**Kick-off: Y4 toy quadcopter with rotor guards**

Our range has no flying toy for beginners. We want a Y4 quadcopter: two rotors in front and two on one axis at the tail. A new pilot can then see at a glance which way it points. It carries no payload or camera. It is sold for ages 14 and up, at 50,000 a year.

Targets:

- It goes into the box tray fully assembled: 260 × 260 × 65 mm over everything.
- It weighs at most 90 g ready to fly.
- On a charged cell, full lift is at least 1.4 times the weight.
- It runs at 3.7 V and flies for 0.1 hour (6 minutes) on a charge.
- The cell comes out without a tool. It charges on the USB lead we stock, which has a two-pole BT2.0 connector with 2 mm pitch.
- It answers to our present 2.4 GHz handset.
- Beginners drift into walls. With 3 N pressing a guard against a wall, the blade tips must not reach the wall.
- A hard landing puts three times the weight on any one leg. The rotors must stay off the floor.
- A rotor caught in a curtain must not burn out its motor.
- Our repair desk must be able to change a propeller or a worn motor with a small screwdriver and no soldering.
- It is used indoors and on calm days, including in damp summer rooms.

Cost: the aircraft should leave the factory at 11 dollars or less, without the handset and box. Tooling is written off over three years.

We are a toy maker with our own plastics moulding and toolroom. Regular suppliers cover turned, headed, stamped, cast and wire-formed metal, rubber, foam, sheet work, printing, and the making and assembly of circuit boards. Standard catalogue parts are welcome.

---

**Lift and knocks**

1. **Lift per rotor.** At 90 g the weight is 0.09 × 9.81 = 0.88 N, so full lift must reach 1.24 N. I allow a fifth off the tail pair because one rotor works in the other's wash. The four then count as 3.6 rotors, and each must give 0.34 N. I estimate that a three-blade 82 mm propeller gives 0.36 N at 9,000 rpm and takes 3.3 mN·m.

2. **Knocks.** A hard landing puts 3 × 0.883 = 2.65 N on one leg. A guard must take 3 N from the side.

**Three pods in a 260 mm tray**

3. **Propeller size.** The front axes stand 128 mm apart, with the tail axis 133 mm behind them. Over the guards this makes 226 × 232 mm. Propellers of 100 mm with the same gaps would push each front axis and each guard out by 9 mm. The width would become 226 + 36 = 262 mm, which misses the tray. Smaller discs need more power for the same lift, and flight time is already tight.

4. **Balance.** The lift centre lies 133 × 0.8 / 1.8 = 59 mm behind the front axes. The cell is the heaviest single item that I can place freely. Centred at 65 mm, it brings the centre of mass to an estimated 57 mm.

5. **Steering.** Two rotors turn each way, so their torques cancel. Roll comes from the front pair, pitch from front against tail, and yaw from the difference between the tail rotors. No servo is needed.

**Turning an 82 mm propeller with a 7 mm motor**

6. **Geared or direct.** Brushless motors would need four three-phase controllers, which the cost aim rules out. A brushed coreless 7 × 20 mm motor gives 0.64 mN·m per ampere. Driving directly, it would need 3.3 / 0.64 + 0.11 = 5.3 A, or 21 A for four, and the cell's board cuts off above 10 A. With 12 teeth driving 48 at about 88% efficiency, 1.6 A gives (1.6 − 0.11) × 0.64 × 4 × 0.88 = 3.4 mN·m. That only just reaches the estimated 3.3, so the propeller's torque has to be measured. The board's limit of 2 A would allow 4.3.

7. **Motors lying down.** An upright motor is 25 mm tall with its shaft. Two end to end at the tail would use 50 of the 65 mm before any propeller is fitted. I lay the motors in the arms and boom, where structure is needed anyway, and turn the drive through a right angle with a crown gear. A front pod is then 17.6 mm high with its cover. At the tail the two motor axes lie 9 mm apart, and the 8.6 mm sleeves clear each other by 0.4 mm.

8. **Price of the crown gear.** Its mesh depth follows the shaft's end play. The gear can move 0.05 mm into the mesh before its hub meets a bush, and 0.2 mm out before the clip does. The nylon tube swells in damp air and needs part of this play.

9. **One drive, four times.** A PA6 carrier holds the motor and two oil-soaked bronze bushes. The 2.46 mm shaft runs in them with 0.04 mm of play. Eight ball bearings would cost more for a thrust of 0.36 N. The lower tail drive is the same unit turned upside down. Only the front right motor differs: it is the kind made to turn the other way. The gear is acetal, running on a PA6 pinion.

**Keeping blades off walls and floors**

10. **Guards.** Each is a half ring on two spokes, in PP, which bends and springs back. The ring lies under the blades' plane and reaches 7.5 mm past the tips. I estimate that it gives 5 mm at 3 N. Full rings would protect the inner side too, but they double the ring's plastic. That saving doesn't hold against the risk to fingers named at the end. One mould serves all three places.

11. **The low tail rotor.** Its hub ends 5.1 mm above the floor. The two tail legs pass outside its tips and meet the floor 54 mm from the axis. They are long, so the skid is PA6-GF30 for stiffness. The front legs are short and are moulded in ABS with the pod covers.

**Body, wiring and cell**

12. **Everything in the lower shell.** Motors, board and lamps all sit below, so no lead crosses to the top. Both shells are ABS with a 0.9 mm skin, to hold the mass. Ribs bear the rear ends of the motors, and notches hold the leads.

13. **Blocked rotor.** A stalled 0.6 ohm winding would draw 3.7 / 0.6 = 6.2 A. The board measures each motor's current. Its software, which isn't part of this design yet, must hold it to 2 A and stop all four after 0.3 s at that limit.

14. **Cell.** A 380 mAh pouch, 7.5 mm thick, would fly for only 5.6 minutes. I use a 500 mAh one, 10 mm thick and 3 g heavier. At 25C it can give 12.5 A and its connector carries 9 A, against 4 × 1.6 = 6.4 A at full throttle. It lies in a belly bay 11 mm deep, behind a door with two tongues and a sprung catch, so no tool is needed. The BT2.0 socket is on a lead that hangs out of the open bay, where both halves can be gripped.

**Making 50,000 a year**

- Shells, canopy, door, lenses, guards, feet, skid, propellers, carriers and gears are injection moulded. Three years spread the moulds over 150,000 aircraft. Main walls have about 1° of draft and posts 0.6°. Only the carrier needs a slide, for its motor seat.
- The 200,000 shafts are headed from stainless wire, then grooved, ground, drilled and tapped. Turning them from 3.5 mm bar would take (3.5 / 2.46)² = 2 times the metal.
- The foam cell pad is cut on a steel-rule die. The FR4 board is a two-layer job for the electronics supplier.
- Bought: motors, bushes, DIN 6799 clips, LEDs, cell, switch, connectors, 33 tapping screws and four M1.2 screws.

**Assembly**

1. Glue the chin and tail lenses to the lower shell. Lay a lens in each foot and screw the feet on.
2. Fit the lamps from inside, so that no plug has to pass a hole.
3. Build each drive aside: bushes, motor with pinion, shaft with gear, clip.
4. Screw in the drives, the lower tail one first.
5. Screw down the board, plug in the leads and lay them in their notches.
6. Glue the eye lens into the upper shell and screw on the canopy. Close the body with seven screws.
7. Add the guards, the skid and then the propellers. Each propeller sits on a hexagon and is held by one screw.
8. Stick in the cell pad, then fit the cell and door.

For repair, the propellers come off first. Then four front guard screws, two skid screws and the seven shell screws open the body. Two more screws free each drive, the upper tail one before the lower, and each motor has its own plug.

**Check against the brief**

- Tray: met, at 226 × 232 × 56 mm.
- Mass: to be tested as it stands, and missed with the rings that the blades still need. Toys of this size suggest 71 g, but I expect about 84 g with these shells and this cell. A half ring weighs about 1 g, so three more and a whole one for the lower tail rotor add 5 g. Eight more spokes of 0.2 g add 1.6 g. That makes 90.6 g.
- Lift: to be tested. The estimate is 3.6 × 0.36 = 1.30 N, or 1.6 times 84 g and 1.5 times 90 g. At 90 g it falls to about 1.2 times near the end of a flight.
- 3.7 V: met, with a single 3.7 V lithium cell.
- Flight time: not shown at the full weight. With five sixths of the charge usable, a 380 mAh cell would give 0.38 × 0.83 / 3.4 A, or 5.6 minutes, at 81 g. The 500 mAh cell brings 84 g, so a hover takes about 3.4 × (84 / 81)^1.5 = 3.6 A, and 0.5 × 0.83 / 3.6 A gives 6.9 minutes. At the full 90 g it takes 4.0 A, which leaves 6.2 minutes, too near the 6 for an estimate. A timed flight at 90 g must settle it; above 4.15 A the aircraft needs a larger cell or less weight.
- Cell out without a tool, and stock charging lead: met. A finger frees the door's catch, and the cell's plug is a BT2.0 with 2 mm pitch.
- Handset: a 2.4 GHz radio is fitted. I have to ask for the handset's protocol for the software; then pairing and range are to be tested.
- Wall at 3 N: to be tested. The estimate leaves 2.5 mm at the middle of the ring.
- Hard landing: to be tested, above all the skid's two screws.
- Caught rotor: to be tested with the controller's software, which is a separate job.
- Repair: met if spare motors are stocked with pinion and plug fitted, though reaching a motor means removing 13 body screws.
- Damp: to be tested. I expect swelling to use 0.09 of the 0.25 mm end play. The shaft's tolerance can take another 0.1, so the limits of tube, gear hub and flanges must be worked out to fit the last 0.06.
- Cost: not costed. Parts, assembly and the moulds' share must be priced against the 11 dollars before release. Brushed motors, plain bushes, one common drive and one guard mould serve it.

A weak spot that stays open: the guards fend off a brush, not a crash. I have to ask whether 3 N is enough for beginners, or the guards must be stiffer. One I don't accept: the inner half of each rotor is open, and the lower tail rotor has only the skid around it, so the blades can cut a finger or hurt an eye. Safe blades are therefore missed. Before release, rings at the blades' height must guard the tips of all four rotors, open only at the body and under the door's catch, within the 90 g. The half rings can't simply be made longer: an end that runs 95° past its spoke would bend nearly 30 mm under 1 N, and the blades turn 10 mm away. Each ring needs two more spokes at the rear. Their seats beside the vents and the arm, the bending of the raised rings at 3 N, and where to save the weight have still to be worked out. The model doesn't have these rings.

design.py (build123d, millimetres) builds the pieces and their assembly, and ends with product, the parts list, where each made piece names the folder of its shop programs. Its other words: bodies: what moves as one, the first standing still; joins: how the copies of a body hold; joints: a tree, each at 0 in the pose drawn; holds_by: the pair that keeps a setting, or hand, or load; stops: copies that meet at the end of a range; couples: gears, screws, belts and cables; cables: drawn only; order: each copy with the way it comes from, and how far; show: about six seconds of the product at work; yearly: how many are made in a year; spec: the ratings, loads, sizes and flows of such a product; turn: leaves its place by turning; drives: what moves each axis; balances: it walks, flies, swims or balances; tolerances: datums, sizes and fits that matter, by piece. Part 1 of 2:

FILE: design.py
"""Y4 toy quadcopter: two front rotors on swept arms, and a coaxial pair on the tail. The nose points to -Y."""

import math
from functools import cache

from build123d import *


# Rotor axes
FRONT_X, TAIL_Y, SWEEP = 64, 133, 25
FRONT_Z, UPPER_Z, LOWER_Z = 29, 37.5, 28.5  # heights of the motors' axes
BLADE_ANGLES = (39, 30, 94, -20)  # front left, front right, upper tail, lower tail

# Shells
WALL, DRAFT, PIN_DRAFT, RELIEF, GAP, GLUE_GAP = 0.9, 1, 0.6, 0.7, 0.1, 0.05
TAIL_SEAM, NOSE_SEAM, NOSE_HALF = 32, 35.5, 22
NOSE_RAMP, TAIL_RAMP = (1, 12), (40, 110)  # where the seam between the shells changes height
# Rows: station, half width and height at the rim, half width and height at the crease, height of the crown
BACK = [(-2, 3.6, 35.5, 3.1, 39.5, 42), (0, 8.5, 35.5, 7.5, 40, 44), (4, 15, 34, 13.8, 41, 47), (10, 20, 30, 19, 42.5, 50.5),
        (17, 22.5, 29, 21.5, 44, 52.5), (26, 23, 29, 22, 44.5, 53.2), (45, 21, 29, 20, 43, 52), (62, 18, 30, 17, 40.5, 49.5),
        (86, 13.2, 31, 12.3, 39, 45.5), (106, 8.4, 32, 7.5, 40, 43.4), (116, 7, 32, 6.2, 40.7, 43.2), (126, 7, 32, 6.2, 40.7, 43.2)]
BELLY = [(-2, 3.6, 35.5, 3, 33.8, 32.8), (0, 8.5, 35.5, 7, 33, 31.2), (4, 15, 34, 12.6, 30.8, 28.3), (10, 20, 30, 18.4, 27.3, 25.6),
         (17, 22.5, 29, 21, 25.6, 23.6), (26, 23, 29, 21.4, 25, 22.6), (45, 21, 29, 19.4, 24.5, 22), (62, 18, 30, 16.8, 24.5, 22),
         (86, 13.2, 31, 12.4, 24.8, 22.5), (106, 8.4, 32, 7.6, 25, 22.8), (116, 7, 32, 6.3, 25, 22.8), (126, 7, 32, 6.3, 25, 22.8)]
CANOPY = [(13, 3.6, 49, 3, 52.3, 53), (15.5, 7.5, 49, 6.7, 52.6, 53.9), (21, 11.4, 49, 10.4, 52.8, 55.1), (32, 13.4, 49, 12.3, 53, 55.6),
          (44, 13.2, 48, 12, 52.6, 55.6), (52, 12.4, 47, 11.2, 51.6, 55), (64, 11, 45, 9.8, 49.8, 52.8), (86, 8, 42, 7, 46.6, 48.6),
          (104, 5.4, 40, 4.7, 44.4, 45.4), (110, 4, 40, 3.4, 44.1, 44.7)]
ARM_TOP = [(8, 7, 29, 6.3, 33, 34.7), (30, 7, 29, 6.3, 33, 34.7), (38, 7.2, 29, 6.3, 34, 36), (46, 7.8, 29, 6.6, 38, 40.5), (52, 8, 29, 6.6, 40, 42.5)]
ARM_UNDER = [(8, 7, 29, 6.3, 25, 23.3), (30, 7, 29, 6.3, 25, 23.3), (38, 7.2, 29, 6.4, 25.2, 23.5), (46, 7.8, 29, 6.9, 26, 24.3), (52, 8, 29, 6.9, 26.4, 24.7)]
# Outlines in plan, left half, from the nose back
BONNET = ([(0, 5.5), (5, 8.3), (9.6, 14), (12.2, 20)], [(12.2, 20), (8.8, 15.6), (4.6, 12.6), (0, 12.2)])
BROW = ([(2.6, 0.6), (9.6, 9.2), (14.2, 19), (15.9, 30), (15.3, 46)], [(14.4, 46), (14.5, 30), (12.9, 19.3), (8.3, 9.9), (1.4, 1.2)])
STRAKE = ([(19.2, 12.5), (20.9, 17), (21.4, 26), (20.7, 36), (19.4, 46)], [(16.2, 46)], [(16.2, 44.9)], [(18.5, 44.9), (19.7, 36), (20.4, 26), (19.9, 17.3), (18.4, 13)])
WINDSCREEN = [(0, 16), (6.5, 18), (10.2, 25), (11, 35), (9.6, 43.5), (0, 47)]
SCREEN_FRAME = ([(11.4, 43.6), (6.6, 48), (0, 49.4)], [(0, 52), (6.8, 50.8), (11.1, 47)])
SPINE_RIB = [(2.6, 58), (4.2, 58), (2.6, 100), (1.4, 100)]
SCREEN_RELIEF = 0.4
EYE_AT, EYE_ANGLE, EYE_LENGTH, EYE_WIDTH = (12, 5.9), 35, 11.5, 1.8
EYE_BAND, EYE_FOOT, EYE_WALL = [(0, 4.4), (5.6, 4.4), (6.4, 0.8), (18.6, 9), (16.6, 12.2), (6.4, 7), (0, 7)], 40.5, 1.2
GILLS, GILL_ANGLE, GILL_WIDTH = [(16.9, 15.8, 4.6), (18, 22, 4.2), (18.4, 27.6, 3.4)], 50, 2
INTAKE_AT, INTAKE = (9.4, 5.4), (6, 1.6)
CHEEK = [(15, 17, 21, 4.5, 8), (14.5, 18.6, 28.4, 9, 16)]  # x, y, z, width, length
HATCHES = [(43, 21, 25), (61, 18, 18), (88, 10, 19)]  # openings under the canopy: station, width, length
CANOPY_POSTS = [(24, 48.5), (74, 44)]  # station and seat

# Pods, about their rotor's axis: +X points away from the arm, heights are from the motor's axis, but those over 20 from the floor
POD_R, POD_SHOULDER, POD_CROWN_R, POD_TOP = 12.3, 4.4, 6, 8.7
POD_FLOOR, TAIL_FLOOR, TAIL_HUB_R = 22.2, 22.4, 7.7
LEDGE_R, LEDGE_Z, LEDGE_HALF = 8, 4, 72
PILLAR_R, SPOKE_ANGLE = 10.2, 60
POD_VENTS, POD_VENT_R, POD_VENT = (92, 112, 132), 9.5, (3, 1.5)
ARM_VENTS, ARM_VENT_Y, VENT_WIDTH = [(15, 1.8), (18.2, 1.8), (24, 6.6)], 2.7, 1.3  # distance from the axis, length
UNDER_VENTS, UNDER_VENT_Z = (15, 18, 21, 24), 25.4
SADDLE_X, ARM_RIB_X, ARM_SCREW_X, RIB = 28, 42.5, 36.5, 0.9
FORK, FORK_ANGLE = (7, 2.9, -5.3, -4), 40  # place, and heights of notch and top
ARM_NOTCH = (3.6, -2.4, -0.3)  # in the arm's rib: place, and heights of notch and top
COMB_Y, COMB_X, COMB_Z = 67, 4.6, (30.8, 32.6)  # the comb for the tail's leads

# Screws and their bosses
SMALL, SMALL_PILOT, SMALL_CLEAR, SMALL_BOSS = 1.4, 1.05, 1.6, 3
LARGE, LARGE_PILOT, LARGE_CLEAR, LARGE_BOSS = 1.7, 1.3, 1.9, 3.5
TINY, TINY_PILOT, TINY_CLEAR, TINY_BOSS = 1.2, 0.9, 1.4, 2.6
WELL, WELL_FLOOR, SPIGOT, PILOT_DEPTH, SKID_PILOT, EAR_PILOT = 5.4, 1.2, 0.8, 6, 3.7, 4.2
NOSE_SCREW, WAIST_SCREW, BOOM_SCREW = (12.3, 36), (13.9, 60.5), (6.8, 93.5)

# Drive
MODULE, PINION_TEETH, CROWN_TEETH, PRESSURE, SHIFT, BACKLASH = 0.3, 12, 48, 20, 0.3, 0.04
PINION_TIP, PINION_ROOT, PINION_LENGTH, PINION_BORE, PINION_X = 2.19, 1.2, 3, 0.96, 5.7
PINION_FORM, PINION_UNDERCUT = 1.72, [(1.48, 0.35), (PINION_ROOT, 0.5)]  # the involute starts above a round undercut (radius, tooth's thickness) that clears the crown's tips
CROWN_R, CROWN_MIDDLE, CROWN_TIP, CROWN_ROOT, CROWN_BACK = (7.05, 8), 7.4, -1.4, -2.4, -3.3
MESH_PLAY, TIP_LAND = 0.14, 0.08  # a pair of teeth is always in mesh, from 0.15 further in to 0.35 further out; thrust holds the lower tail gear out
CROWN_HUB, CROWN_HUB_Z, CROWN_BORE, CROWN_HOLES = 4.4, (-3.7, -1), 2.52, (4.7, 3)
SHAFT_D, SHAFT_TOP, SHAFT_HEAD, HEX_FLATS, HEX_Z = 2.46, 14.8, (3.5, 0.5), 2.1, 11
SHAFT_THREAD, SHAFT_PITCH, SHAFT_CORE, SHAFT_MOUTH, SHAFT_TAP_DEPTH, SHAFT_HOLE_DEPTH = 1.2, 0.25, 0.95, 1.4, 3.1, 3.7  # M1.2
GEAR_SEAT_D, GEAR_SEAT_Z = 2.6, (-1.5, -1.2)  # knurled; the cone that leads onto it
# The gear's hub stops on the lower bush after 0.05 and the clip on the upper one after 0.2, with or without a propeller; the nylon tube swells into part of this play
CLIP, CLIP_Z, GROOVE_PLAY = (1.9, 4.5, 0.5), 9.15, 0.05  # DIN 6799: groove, outside, thickness
BUSH_BORE, BUSH_D, BUSH_LENGTH, BUSH_FLANGE, BUSH_CHAMFERS, BUSH_SEAT = 2.5, 4, 2, (4.8, 0.5), (0.2, 0.1), 3.92
TUBE_D, TUBE_Z, PLATE_TOP, EAR_R, EAR_RIB_TOP, PINION_WALL_TOP = 5.8, (-0.45, 8.45), 0.9, 9.8, 2.4, 2.8
EAR_ANGLES = (115, -90)  # unlike, so that the posts of the upper tail drive pass the ears of the lower one
SLEEVE_D, SLEEVE_X, SLEEVE_BORE, SLEEVE_GRIP, SLEEVE_MOUTH = 8.6, (8.9, 22), 7.2, 6.9, 4.7
MOTOR_D, MOTOR_LENGTH, MOTOR_SHAFT, MOTOR_SHAFT_OUT, MOTOR_NOSE, MOTOR_X = 7, 20, 1, 5, 2.5, 9.7  # coreless motor 0720

# Propellers
HUB_D, HUB_Z, HUB_WAIST, HUB_PLAY = 5, (9.75, 18.5), 12, 0.04
HUB_SEAT, HUB_CLEAR, HUB_POCKET, HUB_SCREW_HEAD = 16.4, 1.3, 2.5, (2.3, 0.65)  # the screw lies on the hub's axis, so the rotor is in balance
PUSHER_BLADE_Z, PUSHER_END = 15.5, 23.4
# Radius, lead of the front edge, chord, pitch angle, thickness
BLADE = [(1.6, 1, 2.2, 28, 1.8), (4, 1.8, 5, 30, 1.6), (7.5, 2.9, 11, 31, 1.1), (11, 3.4, 13.4, 31, 0.9), (16, 3.6, 13.2, 29, 0.8),
         (24, 3.6, 11.9, 26, 0.8), (33, 3.6, 10.3, 22, 0.8), (41, 3.6, 8.8, 20, 0.8)]
BLADE_DROP, CAMBER = 0.6, 0.04

# Guards, from the pod's ledge. Bars are rows of radius, height, depth, width
RING_R, RING_SHIFT, RING_Z, RING_BAR, RING_HALF = 50, -2.5, 7.3, (3.6, 2.5), 88
COLLAR_R, COLLAR_HEIGHT, COLLAR_SEAT = 12.7, 2.7, 1.2
SPOKE = [(12, 1.3, 2.5, 2.7), (15, 1.3, 3.3, 2.6), (37.5, 1.3, 3.2, 2.4), (40, 2, 3.1, 2.3), (46.5, 6.9, 2.8, 2.2), (48.7, 7.3, 2.6, 2.2)]
# Landing gear, from the floor
COVER_R, COVER_Z = 12, 20.1
LEG, LEG_SLOT = [(22, 9.6, 6, 9.4), (14, 14.4, 5.2, 6.8), (0, 22.8, 4, 4.6)], (8, 17, 2)  # height, radius, depth, width; the slot's ends and width
SKID_Z, SKID_R, SKID_TOP, SKID_HALF = 21, 13.8, 26.3, 72
SKID_LEG = [(13, 23.4, 5, 3), (40, 18.6, 4, 3.3), (43, 17.7, 4, 3.3), (45, 16.2, 3.8, 3.3), (55, -1.5, 2.8, 2.6)]
SKID_STAY = [(13, 23.4, 4.2, 2.8), (34, 26, 3.2, 3), (37, 25.4, 3.2, 3.2), (41, 18.3, 2.6, 3)]
SKID_ARC = (41, 18.3, 2.8, 2.4)

# Lamps: T-1 (3 mm) LEDs
LED_D, LED_FLANGE, LED_LENGTH = 3, (3.8, 1), 4.2
LEG_PITCH, LEG_WIRE, LEG_BEND, LEG_SLEEVE = 2.54, 0.5, 3, (0.9, 1, 4)  # the legs bend 3 behind the body; each joint's sleeve: diameter, start, end
LENS_D, LENS_FLANGE, LENS_LENGTH, LENS_BORE = 5.4, (7.4, 1.1), 5.6, 3.1
NOSE_LAMP, CHIN_LAMP, TAIL_LAMP, LAMP_BLISTER = (2.6, 38.3), (6, 25.6), (98.5, 22.2), 7.8  # station, height
POD_LAMP_Z, CHIN_LAMP_TURN, CRADLE = 19.7, 35, (7.6, 1, 39.5)  # the nose lamp's cradle: width, thickness, top

# Cell and its bay
CELL, CELL_TAPE, CELL_Y, CELL_PLAY = (20, 40, 10), 4, 65, 0.6  # lithium-polymer pouch 102038, which is 40 long with its protection board
BAY_HALF, BAY_Y, BAY_Z, DOOR_FRONT, DOOR_WALL = 10.9, (32, CELL_Y + CELL[1] / 2 + CELL_PLAY), (17.5, 28.5), 35, 1
BAY_WINDOWS, PAD, PAD_CORNER, PAD_Y = [(56.5, 13), (77.5, 14)], (16, 7, 1.5), 1.5, 66.7
CONNECTOR_Y, LEAD_CLAMP_X = 38.4, -3.5  # the mated connector lies across the bay ahead of the cell; a rib pinches the board's lead
# The door's catch is a U-shaped spring: 2 N on its tab frees the barb with 0.3 to spare, at 0.8% of strain; the cell's weight bends it deeper in
LATCH_WIDTH, LATCH_HEIGHT, LATCH_GAP, LATCH_LEAN, LATCH_TAB, BARB = 6, 7, 2.2, 0.5, 3.4, (0.7, 0.4, 2)  # barb: reach, land, height
LATCH_Y = BAY_Y[1] + WALL + 0.3
CATCH_Y = LATCH_Y + 2 * DOOR_WALL + LATCH_GAP + GAP

# Flight board, about its middle
BOARD, BOARD_Y, BOARD_Z, BOARD_HOLES = (32, 40, 0.8), 35.5, 32, (12.6, 17.2)
MOTOR_SOCKETS = {"front left": (12.1, -11.3, 90), "front right": (-12.1, -11.3, -90), "upper tail": (-6.6, 16.2, 180), "lower tail": (6.6, 16.2, 180)}
LAMP_SOCKETS = {"left lamp": (12.9, -5, 90), "right lamp": (-12.9, -5, -90), "tail lamp": (0, 17.4, 180), "nose lamp": (-3.2, -17.4, 0), "chin lamp": (3.2, -17.4, 0)}
# Pitch, width, depth, height, pin hole, height of the plug's grip, and how far the housing lies behind its pins
SMALL_PLUG = (1.25, 4.25, 3.2, 4.2, 0.5, 1.5, 0)  # Molex PicoBlade
MOTOR_PLUG = (2, 5.9, 4.5, 6, 0.75, 2, 0.55)  # JST PH
CELL_PLUG = (2, 5.4, 3.6, 7, 1.1, 6, 0)
MOTOR_WIRE, LAMP_WIRE, CELL_WIRE, AERIAL_WIRE = 0.9, 0.5, 1.2, 0.6  # over the sleeve: 26, 32, 24 and 32 AWG
CELL_PADS, CELL_HOLE = [(0, 11.9), (0, 9.5)], 1.1  # plus, minus
SWITCH_AT, AERIAL_AT, AERIAL_HOLE = (0, -11.5), (-12.4, -1.4), 0.8
SWITCH, SWITCH_LEVER, SWITCH_TRAVEL, SWITCH_PITCH, SWITCH_HOLE = (8.5, 3.7, 3.5), (2, 1.5, 5), 2, 2.5, 0.9
DIMPLE, DIMPLE_Z = (13, 9), 26.3

RATIO = CROWN_TEETH / PINION_TEETH
FRONT_PODS = [Pos(FRONT_X, 0) * Rot(0, 0, -SWEEP), Pos(-FRONT_X, 0) * Rot(0, 0, 180 + SWEEP)]
TAIL_POD = Pos(0, TAIL_Y) * Rot(0, 0, 90)
TOP_DRIVES = [*(pod * Pos(0, 0, FRONT_Z) for pod in FRONT_PODS), TAIL_POD * Pos(0, 0, UPPER_Z)]
LOW_DRIVE = TAIL_POD * Pos(0, 0, LOWER_Z) * Rot(180, 0, 0)
DRIVES = [*TOP_DRIVES, LOW_DRIVE]
PILLARS = [Rot(0, 0, side * SPOKE_ANGLE) * Pos(PILLAR_R, 0) for side in (1, -1)]
EARS = [Rot(0, 0, angle) * Pos(EAR_R, 0) for angle in EAR_ANGLES]
# The lower face of each carrier's ears, with +Z up and +X away from the rotor's axis
EAR_SEATS = [*([drive * ear * Pos(0, 0, TUBE_Z[0]) for ear in EARS] for drive in TOP_DRIVES), [LOW_DRIVE * ear * Pos(0, 0, PLATE_TOP) * Rot(180, 0, 0) for ear in EARS]]
BOARD_PLACE = Pos(0, BOARD_Y, BOARD_Z)
BOARD_POSTS = [Pos(i * BOARD_HOLES[0], j * BOARD_HOLES[1]) for j in (-1, 1) for i in (1, -1)]
BASE = (Align.CENTER, Align.CENTER, Align.MIN)


def seam_height(y):
    return FRONT_Z + (TAIL_SEAM - FRONT_Z) * min(max((y - TAIL_RAMP[0]) / (TAIL_RAMP[1] - TAIL_RAMP[0]), 0), 1)


# Where the shells' bosses meet, and toward which side wall a boss is tied
SHELL_SCREWS = [(Pos(0, *NOSE_SCREW), 0),
                *((pod * Pos(-ARM_SCREW_X, 0, FRONT_Z - 1), 0) for pod in FRONT_PODS),
                *((Pos(side * x, y, seam_height(y) - 1.1), side) for x, y in (WAIST_SCREW, BOOM_SCREW) for side in (1, -1))]


# ---------------------------------------------------------------- shapes that several pieces share

def peg(d, z0, z1, draft=0.0):
    """A round post of diameter d at z0, which widens toward z1 by the draft."""
    plane = Plane((0, 0, z0), z_dir=(0, 0, z1 - z0))
    if not draft:
        return Solid.make_cylinder(d / 2, abs(z1 - z0), plane)
    return Solid.make_cone(d / 2, d / 2 + abs(z1 - z0) * math.tan(math.radians(draft)), abs(z1 - z0), plane)


def pin_hole(d, mouth, floor):
    """A moulded hole for a screw, which narrows from its mouth."""
    return peg(d - 0.05, floor, mouth, PIN_DRAFT)


def pad(x, y, radius, z0, z1, draft=0.0):
    """A rounded block, x by y at z0, which widens toward z1 by the draft."""
    grow = abs(z1 - z0) * math.tan(math.radians(draft))
    with BuildPart() as block:
        for z, more in ((z0, 0), (z1, grow)):
            with BuildSketch(Plane.XY.offset(z)):
                RectangleRounded(x + 2 * more, y + 2 * more, radius + more)
        loft(ruled=True)
    return block.part


def slot(length, width, z0, z1):
    with BuildPart() as cut:
        with BuildSketch(Plane.XY.offset(z0)):
            SlotOverall(length, width)
        extrude(amount=z1 - z0)
    return cut.part


def turned(points, half=180):
    """The profile (radius, height) turned about Z to both sides of +X."""
    with BuildPart() as part:
        with BuildSketch(Plane.XZ.rotated((0, 0, -half))):
            Polygon(*points, align=None)
        revolve(axis=Axis.Z, revolution_arc=2 * half)
    return part.part


def both(shape):
    return [shape, shape.mirror(Plane.YZ)]


def fused(first, *others):
    return first.fuse(*others)


def eased(rows, count):
    """Rows at even steps, on curves that pass through the given ones and never overshoot them."""
    steps = [math.hypot(b[0] - a[0], max(abs(v - u) for u, v in zip(a[1:], b[1:]))) ** 0.6 for a, b in zip(rows, rows[1:])]
    rates = [[(v - u) / h for u, v in zip(a, b)] for a, b, h in zip(rows, rows[1:], steps)]
    slopes = [rates[0], *([2 * p * q / (p + q) if p * q > 0 else 0 for p, q in zip(a, b)] for a, b in zip(rates, rates[1:])), rates[-1]]
    out = []
    for i in range(count):
        s, k = i * sum(steps) / (count - 1), 0
        while k < len(steps) - 1 and s > steps[k]:
            s, k = s - steps[k], k + 1
        t, h = s / steps[k], steps[k]
        out.append([(1 + 2 * t) * (1 - t) ** 2 * a + t * (1 - t) ** 2 * h * p + t * t * (3 - 2 * t) * b + t * t * (t - 1) * h * q
                    for a, b, p, q in zip(rows[k], rows[k + 1], slopes[k], slopes[k + 1])])
    return out


def arch(y, half, rim, crease_x, crease_z, crown, past):
    """A section across Y: two leaning sides, which run on past the rim, and a crowned roof between the creases."""
    shoulder = crease_z + 0.8 * (crown - crease_z)
    roof = [(crease_x, crease_z), (0.86 * crease_x, shoulder), (0.4 * crease_x, (32 * crown - 2 * crease_z - 10 * shoulder) / 20)]
    side = [(half + 0.2, rim - past), (half - 0.15, (rim - past + crease_z) / 2), (crease_x, crease_z)]
    at = lambda points, hand: [(hand * x, y, z) for x, z in points]
    return Wire([Edge.make_bezier(*at(side, 1)), Edge.make_bezier(*at(roof, 1), *at(roof[::-1], -1)),
                 Edge.make_bezier(*at(side[::-1], -1)), Edge.make_line(*at(side[:1], -1), *at(side[:1], 1))])


def body(rows, inset=0.0):
    """A smooth solid along Y through the rows, or the one that lies `inset` inside it."""
    up = math.copysign(1, rows[0][5] - rows[0][2])
    rows = eased(rows, 2 * len(rows))
    sections = []
    for k, (y, half, rim, crease_x, crease_z, crown) in enumerate(rows):
        a, b = rows[max(k - 1, 0)], rows[min(k + 1, len(rows) - 1)]
        slope = [(v - u) / (b[0] - a[0]) for u, v in zip(a, b)]
        along = inset * (1 if k == 0 else -1 if k == len(rows) - 1 else slope[1] / math.hypot(1, slope[1]))
        moved = lambda i, size, way: size + slope[i] * along - way * inset * math.hypot(1, slope[i])
        sections.append(arch(y + along, moved(1, half, 1), rim, moved(3, crease_x, 1), crease_z - 0.5 * up * inset, moved(5, crown, up), up * (2.5 + inset)))
    return Solid.make_loft(sections)


@cache
def back(inset=0.0):
    return body(BACK, inset)


def oval(depth, width, plane):
    """The section of a bar, widest at its parting line."""
    w, h = width / 2, depth * 2 / 3
    return plane * Wire([Edge.make_bezier((s * w, 0), (s * 0.92 * w, s * h), (-s * 0.92 * w, s * h), (-s * w, 0)) for s in (1, -1)])


def bar(rows):
    """A cranked bar in the XZ plane."""
    points = [Vector(r, 0, z) for r, z, *_ in rows]
    runs = [(b - a).normalized() for a, b in zip(points, points[1:])]
    normals = [runs[0], *((a + b).normalized() for a, b in zip(runs, runs[1:])), runs[-1]]
    return Solid.make_loft([oval(*row[2:], Plane(p, (0, 1, 0), n)) for row, p, n in zip(rows, points, normals)], ruled=True)


def hoop(radius, z, depth, width, half):
    return Rot(0, 0, -half) * Solid.revolve(Face(oval(depth, width, Plane((radius, 0, z), (1, 0, 0), (0, -1, 0)))), 2 * half, Axis.Z)


def plan(*curves, z0=36):
    """An upright prism whose outline is the curves, joined by lines."""
    with BuildPart() as prism:
        with BuildSketch(Plane.XY.offset(z0)):
            with BuildLine():
                for points, following in zip(curves, curves[1:] + curves[:1]):
                    if len(points) > 1:
                        Spline(*points)
                    if points[-1] != following[0]:
                        Line(points[-1], following[0])
            make_face()
        extrude(amount=60 - z0, dir=(0, 0, 1))
    return prism.part


def flipped(points):
    return [(-x, y) for x, y in points[::-1]]


@cache
def below_seam():
    """All that lies under the seam between the shells."""
    with BuildPart() as below:
        with BuildSketch(Plane.YZ):
            Polygon((-60, -20), (200, -20), (200, TAIL_SEAM), (TAIL_RAMP[1], TAIL_SEAM), (TAIL_RAMP[0], FRONT_Z), (-60, FRONT_Z), align=None)
        extrude(amount=130, both=True)
        with BuildSketch(Plane.YZ):
            Polygon((-8, FRONT_Z), (NOSE_RAMP[1], FRONT_Z), (NOSE_RAMP[0], NOSE_SEAM), (-7, NOSE_SEAM), align=None)
        extrude(amount=NOSE_HALF, both=True)
    return below.part


def sector(radius, half, z0, z1, inset=0.0):
    """The step for a guard: all beyond the radius and within the half angle, with drafted walls."""
    with BuildPart() as step:
        for z in (z0, z1):
            grow = inset + (z - z0) * math.tan(math.radians(2 * DRAFT))
            with BuildSketch(Plane.XY.offset(z)):
                with Locations((-grow / math.sin(math.radians(half)), 0)):
                    Polygon((0, 0), *((20 * math.cos(a), 20 * math.sin(a)) for a in map(math.radians, (-half, 0, half))), align=None)
                Circle(radius - grow, mode=Mode.SUBTRACT)
        loft(ruled=True)
    return step.part


def pod_top(rim, inset):
    """The dome of a pod, from below the rim's height, with the guard's step."""
    r, lean = POD_R - inset, math.tan(math.radians(1.2 * DRAFT))
    shoulder, crown = (r - lean * (POD_SHOULDER - rim), POD_SHOULDER - 0.3 * inset), (POD_CROWN_R - 0.1 * inset, POD_TOP - inset)
    with BuildPart() as pod:
        with BuildSketch(Plane.XZ):
            with BuildLine():
                Polyline(crown, (0, crown[1]), (0, rim - 2 - inset), (r + lean * (2 + inset), rim - 2 - inset), shoulder)
                RadiusArc(shoulder, crown, -(8.5 - inset))
            make_face()
        revolve(axis=Axis.Z)
        add(sector(LEDGE_R, LEDGE_HALF, LEDGE_Z - inset, POD_TOP + 1, inset), mode=Mode.SUBTRACT)
    return pod.part


def pod_bowl(rim, floor, inset):
    r, lean = POD_R - inset, math.tan(math.radians(1.2 * DRAFT))
    return turned([(0, floor + inset), (r - lean * (rim - floor - inset), floor + inset), (r + lean * (2 + inset), rim + 2 + inset), (0, rim + 2 + inset)])


def nose_arch(radius, y0, y1):
    """An arch round the nose lamp, open below, with a drafted front end."""
    y, z = NOSE_LAMP
    with BuildPart() as hood:
        with BuildSketch(Plane.XZ.offset(-y1 - 1)):
            with Locations((0, z)):
                Circle(radius)
                Polygon((-radius, 0), (-radius - 0.1, -5), (radius + 0.1, -5), (radius, 0), align=None)
        extrude(amount=y1 - y0 + 2)
        with BuildSketch(Plane.YZ):
            Polygon((y0 - 0.1, z - 6), (y1, z - 6), (y1, z + 5), (y0 + 0.15, z + 5), align=None)
        extrude(amount=2 * radius, both=True, mode=Mode.INTERSECT)
    return hood.part


def eye_prisms(play=0.0, z0=EYE_FOOT):
    return both(Pos(*EYE_AT) * Rot(0, 0, EYE_ANGLE) * slot(EYE_LENGTH - 2 * play, EYE_WIDTH - 2 * play, z0, 55))


def carrier_post(seat, rim):
    """A post on a pod's floor, tied to its wall below the rim, to which a carrier's ear is screwed."""
    z = seat.position.Z
    floor = TAIL_FLOOR + 0.3 - z
    tie = Pos(1.1, 0) * pad(2, TINY_BOSS - 0.4, 0.2, min(rim - z, 0) - 0.3, floor, PIN_DRAFT)
    return seat * peg(TINY_BOSS, 0, floor, PIN_DRAFT).fuse(tie).cut(pin_hole(TINY_PILOT, 1, -EAR_PILOT))


def tube_hole():
    """The hole in a pod that steadies a carrier's tube."""
    return peg(TUBE_D + GAP, POD_TOP - 2, POD_TOP + 2)


def saddle():
    """The rib that bears a motor's rear end."""
    return (Pos(-SADDLE_X, 0) * pad(RIB, 5.6, 0.3, 2.4, 6, DRAFT)).cut(Rot(0, -90, 0) * peg(MOTOR_D + 2 * GAP, 0, 40))


def motor_stop():
    """The rib behind a motor's rim, which keeps it in its sleeve."""
    return Pos(-(MOTOR_X + MOTOR_LENGTH + 2 * GAP + RIB / 2), 0) * pad(RIB, 3, 0.3, 2.3, 6, DRAFT)


def lead_forks():
    """Two forks on a front pod's floor, which pinch the lamp's leads and keep them off the gear."""
    x, y, notch, top = FORK
    fork = pad(RIB, LAMP_WIRE + 2 * RIB, 0.3, top, POD_FLOOR - FRONT_Z + 0.3, DRAFT).cut(pad(2 * RIB, LAMP_WIRE, 0.1, notch, 0))
    return [Pos(-x, side * y, FRONT_Z) * Rot(0, 0, -side * FORK_ANGLE) * fork for side in (1, -1)]


def arm_rib():
    """The rib across an arm; each of its notches holds a motor lead down on a lamp lead, clear of the seam and the screw."""
    y, notch, top = ARM_NOTCH
    rib = pad(RIB, 15, 0.3, top, BAY_Z[0] + 2 - FRONT_Z, DRAFT)
    return Pos(-ARM_RIB_X, 0, FRONT_Z) * rib.cut(*(Pos(0, side * y) * pad(3 * RIB, MOTOR_WIRE, 0.1, notch, 1) for side in (1, -1)))


def lead_comb():
    """The comb on the bay's ceiling that holds the three pairs from the tail."""
    notch, top = COMB_Z
    notches = [Pos(x, 0) * pad(2 * d, 3 * RIB, 0.1, notch, top + 1) for x, d in ((-COMB_X, MOTOR_WIRE), (0, LAMP_WIRE), (COMB_X, MOTOR_WIRE))]
    return Pos(0, COMB_Y) * pad(2 * (COMB_X + MOTOR_WIRE + 1.2), RIB, 0.3, top, BAY_Z[1] + 0.3, DRAFT).cut(*notches)


def nose_cradle():
    """The plate behind the nose lamp's lens, with a notch for the lamp."""
    (y, z), (width, thick, top), d = NOSE_LAMP, CRADLE, LED_FLANGE[0] + 2 * GAP
    plate = Pos(0, y + GLUE_GAP + thick / 2) * pad(width, thick, 0.3, top, z - LENS_FLANGE[0] / 2).fuse(pad(width, thick, 0.3, z - LENS_FLANGE[0] / 2, CHIN_LAMP[1] + 0.5, PIN_DRAFT))
    return plate.cut(Pos(0, y, z + d / 2) * Rot(90, 0, 90) * slot(2 * d, d, -3, 3))


def shell(skin, room, inside, outside, lower):
    """A half shell: the skin on its side of the seam, less the room, with bosses and ribs, less the openings."""
    keep, past = (Mode.INTERSECT, Mode.SUBTRACT) if lower else (Mode.SUBTRACT, Mode.INTERSECT)
    with BuildPart() as proud:
        add(inside)
        add(below_seam(), mode=past)
    with BuildPart() as half:
        add(skin)
        add(below_seam(), mode=keep)
        add(room.cut(*inside), mode=Mode.SUBTRACT)
        add(proud.part)
        add(outside, mode=Mode.SUBTRACT)
    return half.part


# ---------------------------------------------------------------- upper shell

def upper_body(inset):
    arm = Rot(0, 0, 90) * body(ARM_TOP, inset)
    pods = [place * pod_top(rim - place.position.Z, inset) for place, rim in zip(TOP_DRIVES, (FRONT_Z, FRONT_Z, TAIL_SEAM))]
    return fused(back(inset), *(pod * arm for pod in FRONT_PODS), *pods)


@cache
def upper_features():
    """The upper shell's skin, its room, what stands in the room, and the openings."""
    bonnet = plan(BONNET[0], BONNET[1] + flipped(BONNET[1])[1:], flipped(BONNET[0]), z0=44)
    ridges = [(back(-RELIEF) & prism).cut(back(WALL / 2)) for prism in (bonnet, *both(plan(*BROW, z0=41)), *both(plan(*STRAKE, z0=41)))]
    hood = nose_arch(LENS_D / 2 + 1.2, BACK[0][0] - 0.5, NOSE_LAMP[0] - LENS_FLANGE[1])
    skin = fused(upper_body(0), *ridges, hood)
    notch = nose_arch(LENS_D / 2 + GAP, BACK[0][0] - 2, NOSE_LAMP[0])
    lamp_seat = Pos(0, NOSE_LAMP[0] - LENS_FLANGE[1] - 3) * pad(LENS_FLANGE[0] + 0.6, 6, 0.3, NOSE_SEAM + 12, NOSE_SEAM - 5, -PIN_DRAFT)
    room = fused(upper_body(WALL).cut(lamp_seat), notch)

    inside = []
    for place, tie in SHELL_SCREWS:
        boss = peg(LARGE_BOSS, 0, 18, PIN_DRAFT)
        if tie:
            boss = boss.fuse(Pos(tie * 3, 0) * pad(6, RIB, 0.3, 1.4, 17, PIN_DRAFT))
        inside.append(place * boss.cut(pin_hole(LARGE_PILOT, -1, PILOT_DEPTH)))
    for place, rim in zip(TOP_DRIVES, (FRONT_Z, FRONT_Z, TAIL_SEAM)):
        inside += [place * saddle(), place * motor_stop()]
        foot = rim - place.position.Z
        post = peg(SMALL_BOSS, foot, LEDGE_Z, PIN_DRAFT)
        inside += [place * pillar * (post.cut(pin_hole(SMALL_PILOT, foot - 1, foot + SKID_PILOT)) if rim == TAIL_SEAM else post) for pillar in PILLARS]
    inside += [Pos(0, y) * peg(SMALL_BOSS + 2.4, seat - WELL_FLOOR, seat + 6, DRAFT) for y, seat in CANOPY_POSTS]

    outside = [*eye_prisms(), *(Pos(0, y) * pad(width, length, 3, 41, 58, DRAFT) for y, width, length in HATCHES)]
    for x, y, length in GILLS:
        outside += both(Pos(x, y) * Rot(0, 0, GILL_ANGLE) * slot(length, GILL_WIDTH, 43, 58))
    for y, seat in CANOPY_POSTS:
        outside.append(Pos(0, y) * peg(SMALL_BOSS + 0.2, seat, 58, DRAFT).fuse(peg(SMALL_CLEAR, seat - 2, seat + 1)))
    for place, hole, vents in zip(TOP_DRIVES, (SMALL_CLEAR, SMALL_CLEAR, SMALL_PILOT), (ARM_VENTS, ARM_VENTS, ARM_VENTS[:2])):
        outside.append(place * tube_hole())
        outside += [place * pillar * pin_hole(hole, LEDGE_Z + 1, -0.4) for pillar in PILLARS]
        for side in (1, -1):
            outside += [place * Rot(0, 0, side * angle) * Pos(POD_VENT_R, 0) * slot(*POD_VENT, LEDGE_Z, POD_TOP + 1) for angle in POD_VENTS]
            outside += [place * Pos(-x, side * ARM_VENT_Y) * slot(length, VENT_WIDTH, 3.5, POD_TOP) for x, length in vents]
    return skin, room, inside, outside


def make_upper_shell():
    return shell(*upper_features(), lower=False)


# ---------------------------------------------------------------- lower shell

def cheek(inset):
    with BuildPart() as blister:
        for (x, y, z, width, length), rise in zip(CHEEK, (inset, 0.4 * inset)):
            with BuildSketch(Plane.XY.offset(z + rise)):
                with Locations((x, y)):
                    RectangleRounded(width - 1.6 * inset, length - 1.8 * inset, 1.6 - 0.6 * inset)
        loft(ruled=True)
    return blister.part


def bay_block(half, y0, y1, radius, z0, z1, draft):
    return Pos(0, (y0 + y1) / 2) * pad(2 * half, y1 - y0, radius, z0, z1, draft)


def lower_body(inset):
    arm = Rot(0, 0, 90) * body(ARM_UNDER, inset)
    parts = [pod * part for pod in FRONT_PODS for part in (arm, pod_bowl(FRONT_Z, POD_FLOOR, inset))]
    parts += [TAIL_POD * pod_bowl(TAIL_SEAM, TAIL_FLOOR, inset), LOW_DRIVE * peg(2 * (TAIL_HUB_R - inset) - 0.2, POD_TOP - inset, 4, DRAFT)]
    parts += [Pos(0, y) * peg(LAMP_BLISTER - 2 * inset, z + inset, z + 5.5 + inset, 2 * DRAFT) for y, z in (CHIN_LAMP, TAIL_LAMP)]
    parts += [pod * peg(LAMP_BLISTER - 2 * inset, POD_LAMP_Z + inset, POD_FLOOR + 1 + inset, DRAFT) for pod in FRONT_PODS]
    return fused(body(BELLY, inset), *parts, *both(cheek(inset)))


@cache
def lower_features():
    """The lower shell's skin, its room, what stands in the room, and the openings."""
    (front, rear), (mouth, ceiling) = BAY_Y, BAY_Z
    pocket, catch_rear, stop = LATCH_WIDTH / 2 + 0.3, CATCH_Y + BARB[0] + 0.2, CELL_Y - CELL[1] / 2 - CELL_PLAY
    skin = fused(lower_body(0), bay_block(BAY_HALF + WALL, front - WALL, rear + WALL, 1.6, mouth, mouth + 7.5, DRAFT),
                 bay_block(BAY_HALF + WALL - 0.1, front - WALL + 0.1, DOOR_FRONT, 1.5, mouth - DOOR_WALL, mouth + 0.5, DRAFT),
                 bay_block(pocket + WALL, rear - 1, catch_rear + WALL, 1, mouth + GAP, mouth + 5.9, DRAFT),
                 bay_block(pocket + WALL - 0.1, CATCH_Y, catch_rear + WALL - 0.1, 0.6, mouth - DOOR_WALL, mouth + 0.5, DRAFT))
    room = fused(lower_body(WALL), bay_block(BAY_HALF - 0.1, front, DOOR_FRONT + 1.5, 0.5, mouth, mouth + 7.5, DRAFT),
                 bay_block(pocket - 0.1, CATCH_Y - 1.5, catch_rear, 0.2, mouth - GLUE_GAP, mouth + 7.5, DRAFT))

    bay = bay_block(BAY_HALF + WALL - 0.1, stop - WALL - 0.3, rear + WALL - 0.1, 1, ceiling + WALL, mouth + 1, DRAFT)
    clamp = Pos(LEAD_CLAMP_X, BOARD_Y + (CELL_PADS[0][1] + CELL_PADS[1][1]) / 2) * pad(RIB, 4.6, 0.3, BOARD_Z - CELL_WIRE + GAP, ceiling + 0.3, DRAFT)
    inside = [bay.cut(*(Pos(0, y) * pad(2 * BAY_HALF - 3, length, 2, ceiling - 0.5, ceiling + 2) for y, length in BAY_WINDOWS)), clamp, lead_comb(), nose_cradle(),
              BOARD_PLACE * Pos(*SWITCH_AT, -BOARD_Z) * pad(DIMPLE[0] + 2 * WALL, DIMPLE[1] + 2 * WALL, 3, DIMPLE_Z + WALL, mouth + 1, 10),
              LOW_DRIVE * saddle(), LOW_DRIVE * motor_stop()]
    inside += [carrier_post(seat, rim) for seats, rim in zip(EAR_SEATS, (FRONT_Z, FRONT_Z, TAIL_SEAM, TAIL_SEAM)) for seat in seats]
    inside += [BOARD_PLACE * post * peg(SMALL_BOSS, 0, -11, PIN_DRAFT).cut(pin_hole(SMALL_PILOT, 1, -5)) for post in BOARD_POSTS]
    for place, tie in SHELL_SCREWS:
        well = peg(WELL, SPIGOT, mouth + 1 - place.position.Z, PIN_DRAFT)
        if tie:
            well = well.fuse(Pos(tie * 3, 0) * pad(6, 4, 0.5, SPIGOT - 0.2, -7, PIN_DRAFT))
        inside.append(place * well.cut(peg(LARGE_BOSS + 2 * GAP, 0, 2)))
    for pod in FRONT_PODS:
        inside += [pod * Pos(0, 0, FRONT_Z) * Rot(180, 0, 0) * saddle(), pod * arm_rib(), *(pod * fork for fork in lead_forks())]
    for pod, rim in zip((*FRONT_PODS, TAIL_POD), (FRONT_Z, FRONT_Z, TAIL_SEAM)):
        inside += [pod * pillar * peg(SMALL_BOSS, rim, TAIL_FLOOR, PIN_DRAFT) for pillar in PILLARS]

    stops = [Pos(side * BAY_HALF, stop - WALL / 2) * pad(6, WALL, 0.3, mouth + 2, ceiling + 1, DRAFT) for side in (1, -1)]
    outside = [bay_block(BAY_HALF + 0.02, DOOR_FRONT - 0.02, rear + 0.02, 0.4, mouth - 2, ceiling, -PIN_DRAFT).cut(*stops),
               bay_block(pocket + 0.02, rear + WALL - 0.1, CATCH_Y + 0.02, 0.15, mouth - 2, mouth + 6.5, -PIN_DRAFT),
               BOARD_PLACE * Pos(*SWITCH_AT, -BOARD_Z) * pad(*DIMPLE, 2, DIMPLE_Z, mouth, 10).fuse(
                   pad(SWITCH_LEVER[0] + SWITCH_TRAVEL + 1, SWITCH_LEVER[1] + 1, 0.4, DIMPLE_Z - 1, DIMPLE_Z + 2)),
               LOW_DRIVE * tube_hole(),
               *both(Pos(*INTAKE_AT) * Rot(0, 0, EYE_ANGLE) * slot(*INTAKE, mouth, FRONT_Z + 2.5))]
    outside += [Pos(0, y) * peg(LED_FLANGE[0] + 0.2, z - 1, z + 2) for y, z in (CHIN_LAMP, TAIL_LAMP)]
    for place, _ in SHELL_SCREWS:
        outside.append(place * peg(LARGE_BOSS, -WELL_FLOOR, mouth + 0.5 - place.position.Z, PIN_DRAFT).fuse(peg(LARGE_CLEAR, -2, 0.5)))
    for pod, rim, hole in zip((*FRONT_PODS, TAIL_POD), (FRONT_Z, FRONT_Z, TAIL_SEAM), (SMALL_PILOT, SMALL_PILOT, SMALL_CLEAR)):
        outside += [pod * pillar * pin_hole(hole, mouth, rim + 0.1) for pillar in PILLARS]
        outside += [pod * Pos(-x, side * 5.5) * pad(VENT_WIDTH, 6, 0.5, mouth, UNDER_VENT_Z) for x in UNDER_VENTS for side in (1, -1)]
    outside += [pod * peg(LED_FLANGE[0] + 0.2, POD_LAMP_Z - 1, POD_LAMP_Z + 2) for pod in FRONT_PODS]
    return skin, room, inside, outside


def make_lower_shell():
    return shell(*lower_features(), lower=True)


# ---------------------------------------------------------------- canopy, lenses, door

@cache
def canopy_features():
    """The canopy's skin, its room and its posts."""
    screen = plan(WINDSCREEN + flipped(WINDSCREEN)[1:-1] + WINDSCREEN[:1])
    ribs = both(plan(*([point] for point in SPINE_RIB)))
    frame = plan(SCREEN_FRAME[0] + flipped(SCREEN_FRAME[0])[1:], flipped(SCREEN_FRAME[1]) + SCREEN_FRAME[1][1:], z0=50)
    raised = [(body(CANOPY, -SCREEN_RELIEF) & prism).cut(body(CANOPY, WALL / 2)) for prism in (screen, frame, *ribs)]
    posts = [Pos(0, y) * peg(SMALL_BOSS, seat, seat + 6.2, PIN_DRAFT).cut(pin_hole(SMALL_PILOT, seat - 1, seat + 4.5)) for y, seat in CANOPY_POSTS]
    return fused(body(CANOPY), *raised), body(CANOPY, WALL), posts


def make_canopy():
    skin, room, posts = canopy_features()
    with BuildPart() as canopy:
        add(skin)
        add([room, back(-GAP)], mode=Mode.SUBTRACT)
        add(posts)
    return canopy.part


def make_eye_lens():
    with BuildPart() as lens:
        add(back(WALL + GLUE_GAP))
        add(plan(*([point] for point in EYE_BAND[1:-1] + flipped(EYE_BAND[1:-1])), z0=EYE_FOOT), mode=Mode.INTERSECT)
        add([back(-0.3) & prism for prism in eye_prisms(GAP, EYE_FOOT + 0.5)])
        add(back(WALL + EYE_WALL), mode=Mode.SUBTRACT)
    return lens.part


def make_lamp_lens():
    """Its flange's back lies on z = 0, and it points to +Z."""
    r, bore, (flange, thick) = LENS_D / 2, LENS_BORE / 2, LENS_FLANGE
    with BuildPart() as lens:
        with BuildSketch(Plane.XZ):
            with BuildLine():
                Polyline((0, LED_LENGTH + 0.2), (0, LENS_LENGTH))
                RadiusArc((0, LENS_LENGTH), (r, LENS_LENGTH - r), r)
                Polyline((r, LENS_LENGTH - r), (r, thick), (flange / 2, thick), (flange / 2, 0), (bore + 0.2, 0), (bore, 0.2), (bore, LED_LENGTH + 0.2 - bore))
                RadiusArc((bore, LED_LENGTH + 0.2 - bore), (0, LED_LENGTH + 0.2), -bore)
            make_face()
        revolve(axis=Axis.Z)
    return lens.part


def latch_sides():
    """The drafted block that gives the door's catch its width."""
    return Pos(0, LATCH_Y - DOOR_FRONT) * pad(LATCH_WIDTH, 20, 0.5, -LATCH_TAB - 1, 2 * LATCH_HEIGHT, -PIN_DRAFT)


def make_battery_door():
    """Its inner face lies on z = 0; it swings about the X axis, on two tongues."""
    front, rear, root = 0.2, BAY_Y[1] + WALL - DOOR_FRONT, LATCH_Y - DOOR_FRONT
    fixed, free, back_face = root + DOOR_WALL, root + DOOR_WALL + LATCH_GAP, root + 2 * DOOR_WALL + LATCH_GAP
    reach, land, height = BARB
    with BuildPart() as latch:
        with BuildSketch(Plane.YZ):
            with BuildLine():
                Polyline((fixed + LATCH_LEAN, LATCH_HEIGHT), (fixed, 0), (fixed, -DOOR_WALL), (rear - 1, -DOOR_WALL), (rear - 1, 0), (root, 0), (root + LATCH_LEAN, LATCH_HEIGHT))
                ThreePointArc((root + LATCH_LEAN, LATCH_HEIGHT), ((fixed + free) / 2, LATCH_HEIGHT + DOOR_WALL + LATCH_GAP / 2 - LATCH_LEAN), (back_face - LATCH_LEAN, LATCH_HEIGHT))
                Polyline((back_face - LATCH_LEAN, LATCH_HEIGHT), (back_face - LATCH_LEAN * height / LATCH_HEIGHT, height), (back_face + reach, land), (back_face + reach, 0),
                         (back_face, 0), (back_face - 0.05, -LATCH_TAB), (free + 0.05, -LATCH_TAB), (free, 0), (free - LATCH_LEAN, LATCH_HEIGHT))
                ThreePointArc((free - LATCH_LEAN, LATCH_HEIGHT), ((fixed + free) / 2, LATCH_HEIGHT + LATCH_GAP / 2 - LATCH_LEAN), (fixed + LATCH_LEAN, LATCH_HEIGHT))
            make_face()
        extrude(amount=LATCH_WIDTH, both=True)
        add(latch_sides(), mode=Mode.INTERSECT)
    with BuildPart() as door:
        with BuildSketch():
            with Locations((0, (front + rear) / 2)):
                RectangleRounded(2 * (BAY_HALF + WALL), rear - front, 1.6)
            with Locations((0, CELL_Y - DOOR_FRONT)), GridLocations(4.4, 18, 4, 2):
                SlotOverall(14, 1.8, rotation=90, mode=Mode.SUBTRACT)  # vents
        extrude(amount=-DOOR_WALL)
        with BuildSketch():  # tongues
            with Locations((0, front)), GridLocations(2 * BAY_HALF - 4.4, 1, 2, 1):
                RectangleRounded(3.6, 4.6, 1)
        extrude(amount=DOOR_WALL + 0.1)
        add(latch.part)
    return door.part


def make_cell_pad():
    """Foam, which the cell squeezes by a third."""
    with BuildPart() as foam:
        with BuildSketch():
            RectangleRounded(*PAD[:2], PAD_CORNER)
        extrude(amount=PAD[2])
    return foam.part


# ---------------------------------------------------------------- guards and landing gear

def make_guard():
    with BuildPart() as guard:
        add(turned([(LEDGE_R + 0.1, 0), (COLLAR_R, 0), (COLLAR_R, COLLAR_HEIGHT - 0.7), (COLLAR_R - 0.7, COLLAR_HEIGHT), (LEDGE_R + 0.1, COLLAR_HEIGHT)], LEDGE_HALF - 0.6))
        with PolarLocations(0, 2, -SPOKE_ANGLE, 4 * SPOKE_ANGLE):
            add(bar(SPOKE))
        with Locations((RING_SHIFT, 0)):
            add(hoop(RING_R, RING_Z, *RING_BAR, RING_HALF))
        with Locations(*PILLARS):
            add(peg(SMALL_CLEAR, -1, COLLAR_HEIGHT), mode=Mode.SUBTRACT)
        with PolarLocations(0, 2, -SPOKE_ANGLE - 3, 4 * (SPOKE_ANGLE + 3)):  # seats of the screws' heads
            add(turned([(LEDGE_R, COLLAR_SEAT), (COLLAR_R - 1, COLLAR_SEAT), (COLLAR_R - 1, COLLAR_HEIGHT + 1), (LEDGE_R, COLLAR_HEIGHT + 1)], 13), mode=Mode.SUBTRACT)
    return guard.part


def leg_slot():
    return Pos(sum(LEG_SLOT[:2]) / 2, 0) * pad(LEG_SLOT[1] - LEG_SLOT[0], LEG_SLOT[2], 0.9, COVER_Z - 0.4, -1, DRAFT)


def make_foot():
    """The cover under a front pod, with its leg, and the cup that holds the lamp's lens against the pod."""
    seat, cup = POD_LAMP_Z - LENS_FLANGE[1], LAMP_BLISTER + 2 * GAP
    with BuildPart() as foot:
        add(turned([(0, COVER_Z), (COVER_R - 0.4, COVER_Z), (COVER_R, COVER_Z + 0.4), (COVER_R, POD_FLOOR), (0, POD_FLOOR)]))
        add(Solid.make_loft([oval(depth, width, Plane((r, 0, z), (0, 1, 0), (0, 0, 1))) for z, r, depth, width in LEG], ruled=True))
        with BuildSketch(Plane.XY.offset(COVER_Z + WALL)):
            Circle(COVER_R - 1.2)
            with Locations(*PILLARS):
                Circle(SMALL_BOSS / 2 + 0.2, mode=Mode.SUBTRACT)
        extrude(amount=2, mode=Mode.SUBTRACT)
        add(peg(cup + 2 * WALL, seat - WALL, COVER_Z + WALL / 2, DRAFT))
        add([leg_slot(), peg(cup, seat, POD_FLOOR, DRAFT), peg(LENS_D + 2 * GAP, seat - 2, POD_FLOOR)], mode=Mode.SUBTRACT)
        with Locations(*PILLARS):
            add(peg(SMALL_CLEAR, COVER_Z - 1, POD_FLOOR + 1), mode=Mode.SUBTRACT)
    return foot.part


def make_tail_skid():
    waist = SKID_LEG[0][1]
    with BuildPart() as skid:
        add(turned([(TAIL_HUB_R + 0.1, SKID_Z), (SKID_R - 0.2, SKID_Z), (SKID_R, waist), (SKID_R - 0.3, SKID_TOP), (POD_R + 0.05, SKID_TOP),
                    (POD_R - 0.1, TAIL_FLOOR), (TAIL_HUB_R + 0.1, TAIL_FLOOR)], SKID_HALF))
        with PolarLocations(0, 2, -SPOKE_ANGLE, 4 * SPOKE_ANGLE):
            add(bar(SKID_LEG))
        add([bar(SKID_STAY), hoop(*SKID_ARC, SPOKE_ANGLE)])
        split(bisect_by=Plane.XY)
        add(turned([(0, TAIL_FLOOR), (POD_R - 0.12, TAIL_FLOOR), (POD_R + 0.05, SKID_TOP + 1), (0, SKID_TOP + 1)]), mode=Mode.SUBTRACT)
        with Locations(*PILLARS):
            add(peg(SMALL_CLEAR, SKID_Z - 1, TAIL_FLOOR + 1), mode=Mode.SUBTRACT)
    return skid.part


# ---------------------------------------------------------------- propellers

def chord_plane(row, hand, top):
    """A blade's section: X runs from the front edge to the rear one, Y to the upper face. hand is 1 for an anticlockwise rotor."""
    radius, lead, _, angle, _ = row
    c, s = math.cos(math.radians(angle)), math.sin(math.radians(angle))
    return Plane((radius, hand * lead, top - BLADE_DROP), (0, -hand * c, -s), (-hand, 0, 0))


def camber_line(chord, rise):
    bow = 1.6 * CAMBER * chord
    nose = 0.1 * abs(rise)  # the faces meet at a blunt parting line
    return [(0, 0), (nose, rise), (0.25 * chord, bow + rise), (0.65 * chord, bow + rise), (chord - nose, rise), (chord, 0)]


def blade(hand, top):
    faces = lambda row: [Edge.make_bezier(*camber_line(row[2], side * 0.54 * row[4])[::side]) for side in (1, -1)]
    return Solid.make_loft([chord_plane(row, hand, top) * Wire(faces(row)) for row in eased(BLADE, 14)])


def hexagon(flats, z0, z1):
    with BuildPart() as prism:
        with BuildSketch(Plane.XY.offset(z0)):
            RegularPolygon(flats / 2, 6, major_radius=False)
        extrude(amount=z1 - z0)
    return prism.part

def propeller(hand, top, end):
    """Three blades on a hub that ends at the height `end`. It is centred on the shaft, driven by its hexagon, and screwed down on its end."""
    way, r, bore = math.copysign(1, end), HUB_D / 2, (SHAFT_D + HUB_PLAY) / 2
    mouth, step, seat = way * HUB_Z[0], way * (HEX_Z + 2 * GAP), way * HUB_SEAT
    with BuildPart() as prop:
        add(turned([(0, mouth), (r, mouth), (r + 0.05, way * HUB_WAIST), (r - 0.06, end - 0.2 * way), (r - 0.26, end), (0, end)]))
        with PolarLocations(0, 3):
            add(blade(hand, top))
        add([turned([(0, mouth), (bore + 0.3, mouth), (bore, mouth + 0.3 * way), (bore, step), (0, step + bore * way / 2)]),
             hexagon(HEX_FLATS + HUB_PLAY, mouth, way * SHAFT_TOP)], mode=Mode.SUBTRACT)
        add([peg(HUB_CLEAR, mouth, end), peg(HUB_POCKET, seat, end + way, PIN_DRAFT)], mode=Mode.SUBTRACT)
    return prop.part


TRACTOR = (HUB_Z[1], HUB_Z[1])
PUSHER = (-PUSHER_BLADE_Z, -PUSHER_END)


def make_clockwise_propeller():
    return propeller(-1, *TRACTOR)


def make_anticlockwise_propeller():
    return propeller(1, *TRACTOR)


def make_pusher_propeller():
    return propeller(1, *PUSHER)


# ---------------------------------------------------------------- drive, about the point where its two axes meet

def tooth_angle(radius):
    """Half the angle of a pinion's tooth at that radius, without backlash."""
    involute = lambda a: math.tan(a) - a
    pressure, pitch_r = math.radians(PRESSURE), MODULE * PINION_TEETH / 2
    here = math.acos(min(pitch_r * math.cos(pressure) / radius, 1))
    return (math.pi / 2 + 2 * SHIFT * math.tan(pressure)) / PINION_TEETH + involute(pressure) - involute(here)


BASE_R = MODULE * PINION_TEETH / 2 * math.cos(math.radians(PRESSURE))


def make_pinion():
    radii = [PINION_FORM + (PINION_TIP - PINION_FORM) * k for k in (0, 0.2, 0.55, 1)]
    flank = [(r, tooth_angle(r) - BACKLASH / (MODULE * PINION_TEETH)) for r in radii]
    undercut = [flank[0], *((r, thickness / 2 / r) for r, thickness in PINION_UNDERCUT)]
    pitch = 2 * math.pi / PINION_TEETH
    at = lambda r, a: (r * math.cos(a), r * math.sin(a))
    with BuildPart() as pinion:
        with BuildSketch():
            with BuildLine():
                for k in range(PINION_TEETH):
                    rising, falling = ([at(r, k * pitch + side * a) for r, a in flank] for side in (-1, 1))
                    Spline(*rising)
                    Line(rising[-1], falling[-1])
                    Spline(*falling)
                    down, up = [at(r, k * pitch + a) for r, a in undercut], [at(r, (k + 1) * pitch - a) for r, a in undercut]
                    ThreePointArc(*down)
                    Line(down[-1], up[-1])
                    ThreePointArc(*up)
            make_face()
        extrude(amount=PINION_LENGTH)
        Hole(PINION_BORE / 2)
        chamfer(pinion.edges().filter_by(GeomType.CIRCLE).sort_by(Axis.Z)[-1], 0.15)
    return pinion.part


def crown_tooth():
    """At each radius, the tooth of the rack that the pinion rolls on there."""
    sections = []
    for radius in (CROWN_R[0], CROWN_MIDDLE, CROWN_R[1] - 0.05):
        rolling = radius / RATIO
        slope, half = math.tan(math.acos(BASE_R / rolling)), rolling * (math.pi / PINION_TEETH - tooth_angle(rolling))
        half -= MESH_PLAY * slope
        tip = min(CROWN_TIP, (half - TIP_LAND / 2) / slope - rolling)
        corners = [(half - (z + rolling) * slope, z) for z in (CROWN_ROOT - 0.05, tip)]
        sections.append(Wire.make_polygon([(radius, y, z) for y, z in corners] + [(radius, -y, z) for y, z in corners[::-1]]))
    return Solid.make_loft(sections, ruled=True)


def make_crown_gear():
    with BuildPart() as gear:
        add([peg(2 * CROWN_R[1], CROWN_BACK, CROWN_ROOT), peg(CROWN_HUB, *CROWN_HUB_Z)])
        with PolarLocations(CROWN_HOLES[0], 6, 30):
            Hole(CROWN_HOLES[1] / 2, 5)
        Hole(CROWN_BORE / 2, 5)
        chamfer(gear.edges().filter_by(GeomType.CIRCLE).group_by(Axis.Z)[0].sort_by(SortBy.RADIUS)[0], 0.2)
        with PolarLocations(0, CROWN_TEETH, 180 / CROWN_TEETH):
            add(crown_tooth())
    return gear.part


def make_rotor_shaft():
    groove, _, thick = CLIP
    with BuildPart() as shaft:
        with BuildSketch(Plane.XZ):
            Polygon(*shaft_profile(), align=None)
        revolve(axis=Axis.Z)
        with BuildSketch(Plane.XY.offset(HEX_Z)):
            Circle(SHAFT_D)
            RegularPolygon(HEX_FLATS / 2, 6, major_radius=False, mode=Mode.SUBTRACT)
        extrude(amount=SHAFT_TOP - HEX_Z, mode=Mode.SUBTRACT)
        with BuildSketch(Plane.XY.offset(CLIP_Z + thick)):
            Circle(SHAFT_D)
            Circle(groove / 2, mode=Mode.SUBTRACT)
        extrude(amount=-thick - GROOVE_PLAY, mode=Mode.SUBTRACT)
        with Locations((0, 0, SHAFT_TOP)):
            CounterSinkHole(SHAFT_THREAD / 2, SHAFT_MOUTH / 2, SHAFT_TAP_DEPTH, 90)
            Hole(SHAFT_CORE / 2, SHAFT_HOLE_DEPTH)
    return shaft.part


def shaft_profile(d=SHAFT_D):
    r, knurl, (head, thick), seat = d / 2, GEAR_SEAT_D / 2, SHAFT_HEAD, CROWN_HUB_Z[0]
    return [(0, seat - thick), (head / 2 - 0.2, seat - thick), (head / 2, seat - thick + 0.2), (head / 2, seat), (knurl, seat),
            (knurl, GEAR_SEAT_Z[0]), (r, GEAR_SEAT_Z[1]), (r, SHAFT_TOP - 0.3), (r - 0.25, SHAFT_TOP), (0, SHAFT_TOP)]


def motor_seat(length=0.0):
    """The room for the motor between four gripping ribs, and the mouth for its pinion; it points to +Z."""
    bore, grip, rear = SLEEVE_BORE / 2, SLEEVE_GRIP / 2, SLEEVE_X[1]
    with BuildPart() as seat:
        add(peg(SLEEVE_BORE, MOTOR_X, rear + length + 0.1))
        with PolarLocations(0, 4, 45):
            add(turned([(grip, MOTOR_X), (bore + 1, MOTOR_X), (bore + 1, rear - 0.2), (bore, rear - 0.2), (grip, rear - 1)], 9), mode=Mode.SUBTRACT)
        add(peg(SLEEVE_MOUTH, SLEEVE_X[0] - 0.3, MOTOR_X + 1))
    return seat.part


ALONG_ARM = Rot(0, -90, 0)  # +Z points from the rotor's axis into the arm
